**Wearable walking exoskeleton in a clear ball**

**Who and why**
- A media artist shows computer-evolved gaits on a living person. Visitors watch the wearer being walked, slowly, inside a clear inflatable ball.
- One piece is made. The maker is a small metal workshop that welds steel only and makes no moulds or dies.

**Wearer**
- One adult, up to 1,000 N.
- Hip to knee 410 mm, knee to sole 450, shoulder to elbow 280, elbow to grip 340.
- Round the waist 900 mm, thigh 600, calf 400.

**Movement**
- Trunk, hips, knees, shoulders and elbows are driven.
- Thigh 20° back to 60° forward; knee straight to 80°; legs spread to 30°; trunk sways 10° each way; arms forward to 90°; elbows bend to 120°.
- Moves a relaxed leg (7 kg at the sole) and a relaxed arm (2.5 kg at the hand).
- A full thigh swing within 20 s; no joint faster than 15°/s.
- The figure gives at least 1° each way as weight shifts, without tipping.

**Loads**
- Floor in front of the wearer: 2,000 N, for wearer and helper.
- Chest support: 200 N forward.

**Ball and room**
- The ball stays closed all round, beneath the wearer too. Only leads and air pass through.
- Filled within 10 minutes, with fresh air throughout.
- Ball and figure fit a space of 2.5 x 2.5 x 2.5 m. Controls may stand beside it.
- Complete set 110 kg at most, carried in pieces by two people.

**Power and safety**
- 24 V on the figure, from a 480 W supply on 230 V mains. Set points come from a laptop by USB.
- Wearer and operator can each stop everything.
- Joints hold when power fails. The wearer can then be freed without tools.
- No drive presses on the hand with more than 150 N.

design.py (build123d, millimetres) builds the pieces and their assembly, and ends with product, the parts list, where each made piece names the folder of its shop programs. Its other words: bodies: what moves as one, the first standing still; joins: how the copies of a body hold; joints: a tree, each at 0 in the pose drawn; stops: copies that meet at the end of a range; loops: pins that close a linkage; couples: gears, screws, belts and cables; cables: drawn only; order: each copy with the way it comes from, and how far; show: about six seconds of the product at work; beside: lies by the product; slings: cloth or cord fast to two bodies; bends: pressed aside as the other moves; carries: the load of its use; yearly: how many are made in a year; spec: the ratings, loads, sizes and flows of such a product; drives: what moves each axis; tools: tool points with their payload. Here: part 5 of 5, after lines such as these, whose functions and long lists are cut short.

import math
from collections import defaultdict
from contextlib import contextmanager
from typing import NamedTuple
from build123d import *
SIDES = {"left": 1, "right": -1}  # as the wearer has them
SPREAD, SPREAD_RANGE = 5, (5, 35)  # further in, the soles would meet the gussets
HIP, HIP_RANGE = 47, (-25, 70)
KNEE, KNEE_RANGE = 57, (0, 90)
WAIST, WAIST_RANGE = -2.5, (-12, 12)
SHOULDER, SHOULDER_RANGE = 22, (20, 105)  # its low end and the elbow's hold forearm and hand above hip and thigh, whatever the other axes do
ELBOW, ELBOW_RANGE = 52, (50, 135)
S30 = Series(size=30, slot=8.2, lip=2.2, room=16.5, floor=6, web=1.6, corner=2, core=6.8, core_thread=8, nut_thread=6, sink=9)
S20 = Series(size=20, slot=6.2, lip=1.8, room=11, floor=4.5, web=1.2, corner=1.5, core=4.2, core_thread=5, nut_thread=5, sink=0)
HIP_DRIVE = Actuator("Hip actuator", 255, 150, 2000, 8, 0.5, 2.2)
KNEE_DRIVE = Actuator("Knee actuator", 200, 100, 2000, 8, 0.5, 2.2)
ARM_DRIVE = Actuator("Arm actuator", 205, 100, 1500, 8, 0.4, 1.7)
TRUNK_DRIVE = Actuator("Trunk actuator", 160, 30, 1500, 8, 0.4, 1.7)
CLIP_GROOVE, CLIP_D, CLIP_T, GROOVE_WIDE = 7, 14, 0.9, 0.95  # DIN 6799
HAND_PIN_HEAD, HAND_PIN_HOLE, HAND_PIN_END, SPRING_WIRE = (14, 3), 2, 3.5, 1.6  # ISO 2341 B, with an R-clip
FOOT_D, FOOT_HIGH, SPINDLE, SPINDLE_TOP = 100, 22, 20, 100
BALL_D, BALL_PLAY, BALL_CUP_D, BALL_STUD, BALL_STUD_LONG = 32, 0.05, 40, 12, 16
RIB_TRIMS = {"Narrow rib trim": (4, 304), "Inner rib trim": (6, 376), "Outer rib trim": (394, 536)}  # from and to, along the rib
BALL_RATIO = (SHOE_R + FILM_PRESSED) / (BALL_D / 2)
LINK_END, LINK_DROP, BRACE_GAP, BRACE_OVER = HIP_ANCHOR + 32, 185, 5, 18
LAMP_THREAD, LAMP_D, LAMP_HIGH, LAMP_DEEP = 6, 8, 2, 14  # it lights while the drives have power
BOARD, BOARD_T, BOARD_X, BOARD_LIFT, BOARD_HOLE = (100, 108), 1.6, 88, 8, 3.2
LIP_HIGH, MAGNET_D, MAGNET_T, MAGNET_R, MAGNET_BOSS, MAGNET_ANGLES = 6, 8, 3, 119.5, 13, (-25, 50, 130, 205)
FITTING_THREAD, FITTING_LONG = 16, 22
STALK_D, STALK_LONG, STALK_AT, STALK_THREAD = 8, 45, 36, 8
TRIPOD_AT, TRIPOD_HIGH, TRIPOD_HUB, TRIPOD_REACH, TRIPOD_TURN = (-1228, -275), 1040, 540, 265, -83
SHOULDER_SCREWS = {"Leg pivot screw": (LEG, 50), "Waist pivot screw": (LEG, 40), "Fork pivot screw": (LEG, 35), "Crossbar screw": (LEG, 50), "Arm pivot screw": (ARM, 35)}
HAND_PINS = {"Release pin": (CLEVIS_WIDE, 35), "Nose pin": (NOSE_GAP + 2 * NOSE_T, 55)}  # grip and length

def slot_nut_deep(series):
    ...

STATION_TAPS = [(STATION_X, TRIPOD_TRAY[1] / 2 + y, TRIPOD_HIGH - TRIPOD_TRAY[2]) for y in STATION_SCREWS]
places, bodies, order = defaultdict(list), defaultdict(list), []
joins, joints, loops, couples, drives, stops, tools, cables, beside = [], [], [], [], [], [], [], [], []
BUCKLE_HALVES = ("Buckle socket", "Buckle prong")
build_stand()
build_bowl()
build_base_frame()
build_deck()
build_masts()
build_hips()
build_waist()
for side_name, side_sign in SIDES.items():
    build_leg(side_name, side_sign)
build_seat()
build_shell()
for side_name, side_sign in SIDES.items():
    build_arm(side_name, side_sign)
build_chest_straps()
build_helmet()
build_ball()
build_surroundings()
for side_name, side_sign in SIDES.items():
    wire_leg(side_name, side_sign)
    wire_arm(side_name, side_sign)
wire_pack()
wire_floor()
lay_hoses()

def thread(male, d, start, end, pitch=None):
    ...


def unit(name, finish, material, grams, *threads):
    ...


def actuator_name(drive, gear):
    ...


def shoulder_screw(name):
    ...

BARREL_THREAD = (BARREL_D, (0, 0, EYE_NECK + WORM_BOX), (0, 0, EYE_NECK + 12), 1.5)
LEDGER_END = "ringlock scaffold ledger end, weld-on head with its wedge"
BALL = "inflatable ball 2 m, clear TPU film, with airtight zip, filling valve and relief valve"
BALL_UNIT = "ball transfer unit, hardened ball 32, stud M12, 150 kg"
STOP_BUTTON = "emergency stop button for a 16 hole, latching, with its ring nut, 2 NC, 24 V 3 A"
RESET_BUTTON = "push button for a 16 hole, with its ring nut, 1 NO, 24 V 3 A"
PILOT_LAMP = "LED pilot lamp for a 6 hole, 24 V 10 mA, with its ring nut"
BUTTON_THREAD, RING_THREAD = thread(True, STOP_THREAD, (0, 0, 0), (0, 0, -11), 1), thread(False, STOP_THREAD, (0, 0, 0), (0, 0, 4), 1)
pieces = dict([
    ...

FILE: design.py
    *[(name, unit(f"edge trim for 5 plate, cut to {end - start}", "light grey plastic", "PVC", round(0.043 * (end - start)))) for name, (start, end) in RIB_TRIMS.items()],
    *[(name, shoulder_screw(name)) for name in SHOULDER_SCREWS],
    *[(name, unit(f"ISO 2341 B clevis pin 8 x {long}, hardened", "stainless steel", "stainless steel 420", round(3.6 + 0.39 * long))) for name, (_, long) in HAND_PINS.items()],
    *[(f"Slot nut M{s.nut_thread}", unit(f"T-slot nut M{s.nut_thread}, {s.size} series", "zinc steel", "steel", grams, thread(False, s.nut_thread, (0, 0, -0.5), (0, 0, -slot_nut_deep(s))))) for s, grams in ((S30, 7), (S20, 2))],
    *[(f"{d.name} {part}", unit(actuator_name(d, "right-angle worm gear"), finish, "aluminium", grams, *threads))
      for d in (HIP_DRIVE, KNEE_DRIVE) for part, finish, grams, *threads in (
          ("head", "black paint", 750, thread(False, *BARREL_THREAD)), ("barrel", "anodised aluminium", 150 + d.stroke, thread(True, *BARREL_THREAD)), ("rod", "chrome", 50 + d.stroke))],
    *[(f"{d.name} {part}", unit(actuator_name(d, "spur gears"), finish, "aluminium", grams))
      for d in (ARM_DRIVE, TRUNK_DRIVE) for part, finish, grams in (("case", "anodised aluminium", 600 + d.stroke), ("rod", "chrome", 40 + d.stroke // 2))],
])
pieces |= {
    "Thin nut M20": {"bought": "ISO4035 M20"},
    "Thin nut M16": {"bought": "ISO4035 M16x1.5"},
    "Lug clip": unit("push-on spring clip for 5 plate, with barbed jaws", "stainless steel", "stainless spring steel 301", 4) | {"flexible": True},
    "Pin clip": {"bought": f"DIN6799 {CLIP_GROOVE}"},
    "R-clip": unit(f"R-clip {SPRING_WIRE} for an 8 pin, spring wire", "zinc steel", "spring steel", 1.2) | {"flexible": True},

    "Standoff": {"bought": f"STANDOFF M3x{BOARD_LIFT}"},
    "Magnet": {"bought": f"MAGNET {MAGNET_D}x{MAGNET_T}"},
    "Brace spacer": unit(f"spacer sleeve 8.4 x 24 x {BRACE_GAP}", "aluminium", "aluminium", 5),
    "Deck trim": unit("edge trim for 5 plate, cut to length", "light grey plastic", "PVC", 75),
    "Corner bracket": unit("cast corner bracket, 30 series", "aluminium", "aluminium", 21),
    "Corner brace": unit("cast corner bracket, 20 series", "aluminium", "aluminium", 15),
    "Levelling foot": unit("rigid levelling foot 100, M20", "zinc steel", "steel", 600, thread(True, SPINDLE, (0, 0, FOOT_HIGH + 10), (0, 0, SPINDLE_TOP))),
    "Ball unit": unit(BALL_UNIT, "chrome", "steel", 225, thread(True, BALL_STUD, (0, 0, 0), (0, 0, -BALL_STUD_LONG))),
    "Load ball": unit(BALL_UNIT, "chrome", "steel", 135),
    "Ledger head": unit(LEDGER_END, "zinc steel", "cast steel", 400),
    "Wedge": unit(LEDGER_END, "zinc steel", "steel", 100),
    "Saddle": unit("sprung bicycle saddle with steel frame and clamp for a 25.0 post", "black plastic", "PP", 650),
    "Buckle": unit("side-release buckle with two ladder locks, for 38 webbing", "black plastic", "acetal (POM)", 24),
    "Buckle socket": unit("female half of a side-release buckle with ladder lock, for 38 webbing", "black plastic", "acetal (POM)", 14),
    "Buckle prong": unit("male half of a side-release buckle with ladder lock, for 38 webbing", "black plastic", "acetal (POM)", 10),
    "Hose fitting": unit("bulkhead fitting M16 x 1.5 for 16 metal hose", "chrome", "brass", 60, thread(True, FITTING_THREAD, (0, 0, 0), (0, 0, -20), 1.5)),
    "Cable gland": unit("cable gland M16 x 1.5, long thread, for 4 to 8", "black plastic", "PA6", 7, thread(True, FITTING_THREAD, (0, 0, 0), (0, 0, -15), 1.5)),
    "Cone stalk": unit(f"round spacer {STALK_D} x {STALK_LONG}, M5 male and female", "stainless steel", "stainless steel", 17,
                       thread(True, 5, (0, 0, 0), (0, 0, -STALK_THREAD)), thread(False, 5, (0, 0, STALK_LONG), (0, 0, STALK_LONG - STALK_THREAD - 2))),
    "Stop relay": unit("safety relay 24 V DC, two channels, monitored manual reset, three force-guided 8 A paths, with screw lugs", "light grey plastic", "PA6", 220),
    "Fuse holder": unit("blade fuse holder with 1 A fuse, 32 V, flange mount", "black plastic", "PA6", 12),
    "Stop button": unit(STOP_BUTTON, "red plastic", "PC", 20, BUTTON_THREAD),
    "Stop button ring": unit(STOP_BUTTON, "black plastic", "PA6", 1, RING_THREAD),
    "Reset button": unit(RESET_BUTTON, "blue plastic", "PC", 10, BUTTON_THREAD),
    "Reset button ring": unit(RESET_BUTTON, "black plastic", "PA6", 1, RING_THREAD),
    "Pilot lamp": unit(PILOT_LAMP, "black plastic", "PC", 2, thread(True, LAMP_THREAD, (0, 0, 0), (0, 0, -LAMP_DEEP), 0.5)),
    "Pilot lamp ring": unit(PILOT_LAMP, "black plastic", "PA6", 0.1, thread(False, LAMP_THREAD, (0, 0, 0), (0, 0, LAMP_HIGH), 0.5)),
    "Cloak": unit(BALL, "clear", "TPU", 4000),
    "Ball zip": unit(BALL, "light grey plastic", "TPU", 120),
    "Air valve": unit(BALL, "light grey plastic", "TPU", 12),
    "Blower": unit("blower for inflatables 230 V 80 W, 60 m3/h, 0.8 kPa, class II, with intake guard and thermal fuse", "light grey plastic", "PP", 750),
    "Tripod": unit("projector tripod with tray", "black paint", "steel", 2500, *[thread(False, 5, at, (*at[:2], TRIPOD_HIGH)) for at in STATION_TAPS]),
    "Laptop": unit("laptop computer", "aluminium", "aluminium", 1400),
    "Power supply": unit("enclosed power supply 24 V 20 A 480 W, class II, with mains fuse, overload and thermal cut-out", "#efe9d2 plastic", "PC", 1100),
    "Socket strip": unit("socket strip, 3 ways, 230 V 10 A", "light grey plastic", "PC", 280),
}


def pose(hips, knees, shoulders, elbows, spread, waist, lean=0):
    """Joint values from each joint's own angle, 0 with the limbs hanging straight; pairs are (left, right). The bowl rolls after the weight."""
    move = {"waist roll": waist - WAIST, "ball 1.tilt": 0, "ball 1.lean": -lean * BALL_RATIO, "bowl.turn": 0}
    for k, name in enumerate(SIDES):
        move |= {f"{name} hip spread": spread[k] - SPREAD, f"{name} hip swing": hips[k] - HIP, f"{name} knee": knees[k] - KNEE,
                 f"{name} shoulder": shoulders[k] - SHOULDER, f"{name} elbow": elbows[k] - ELBOW}
    return move


# The slack film lies on these, or is pressed aside by them as they move
UNDER_FILM = [f"{piece}-{k + 1}" for piece in ("Helmet front", "Helmet back", "Shoulder cone", "Left arm plate", "Right arm plate", "Arm strap", *BUCKLE_HALVES,
                                               "Corner angle", "Ball shoe", "Narrow rib", *RIB_TRIMS) for k in range(len(places[piece]))]
UNDER_FILM += [copy for name in SIDES for limb in ("shank", "forearm", "elbow case", "elbow rod") for copy in bodies[f"{name} {limb}"]]
product = {
    "name": "Wearable walking exoskeleton in a clear ball",
    "yearly": 1,
    "pieces": pieces,
    "bodies": bodies,
    "joins": joins,
    "joints": joints,
    "loops": loops,
    "couples": couples,
    "stops": stops,
    "drives": drives,
    "tools": tools,
    "cables": cables,
    "order": order,
    "beside": beside,
    "slings": [["Harness-1", "torso", "frame"]],
    "bends": [["Cloak-1", copy] for copy in UNDER_FILM],
    "carries": [{"on": ["Saddle-1"], "newtons": 1000}, {"on": ["Front deck-1"], "newtons": 2000}, {"on": ["Chest shell-1"], "newtons": 200, "way": [0, -1, 0]}],
    "show": [{"move": pose((62, -5), (82, 15), (20, 55), (60, 90), (13, 7), 2, 1), "seconds": 2},
             {"move": pose((-5, 62), (15, 82), (55, 20), (90, 60), (7, 13), -4, -1), "seconds": 2.5},
             {"move": pose((HIP, HIP), (KNEE, KNEE), (SHOULDER, SHOULDER), (ELBOW, ELBOW), (SPREAD, SPREAD), WAIST), "seconds": 1.5}],
    "spec": {"grams": 79000, "volts": 24, "watts": 480},
}
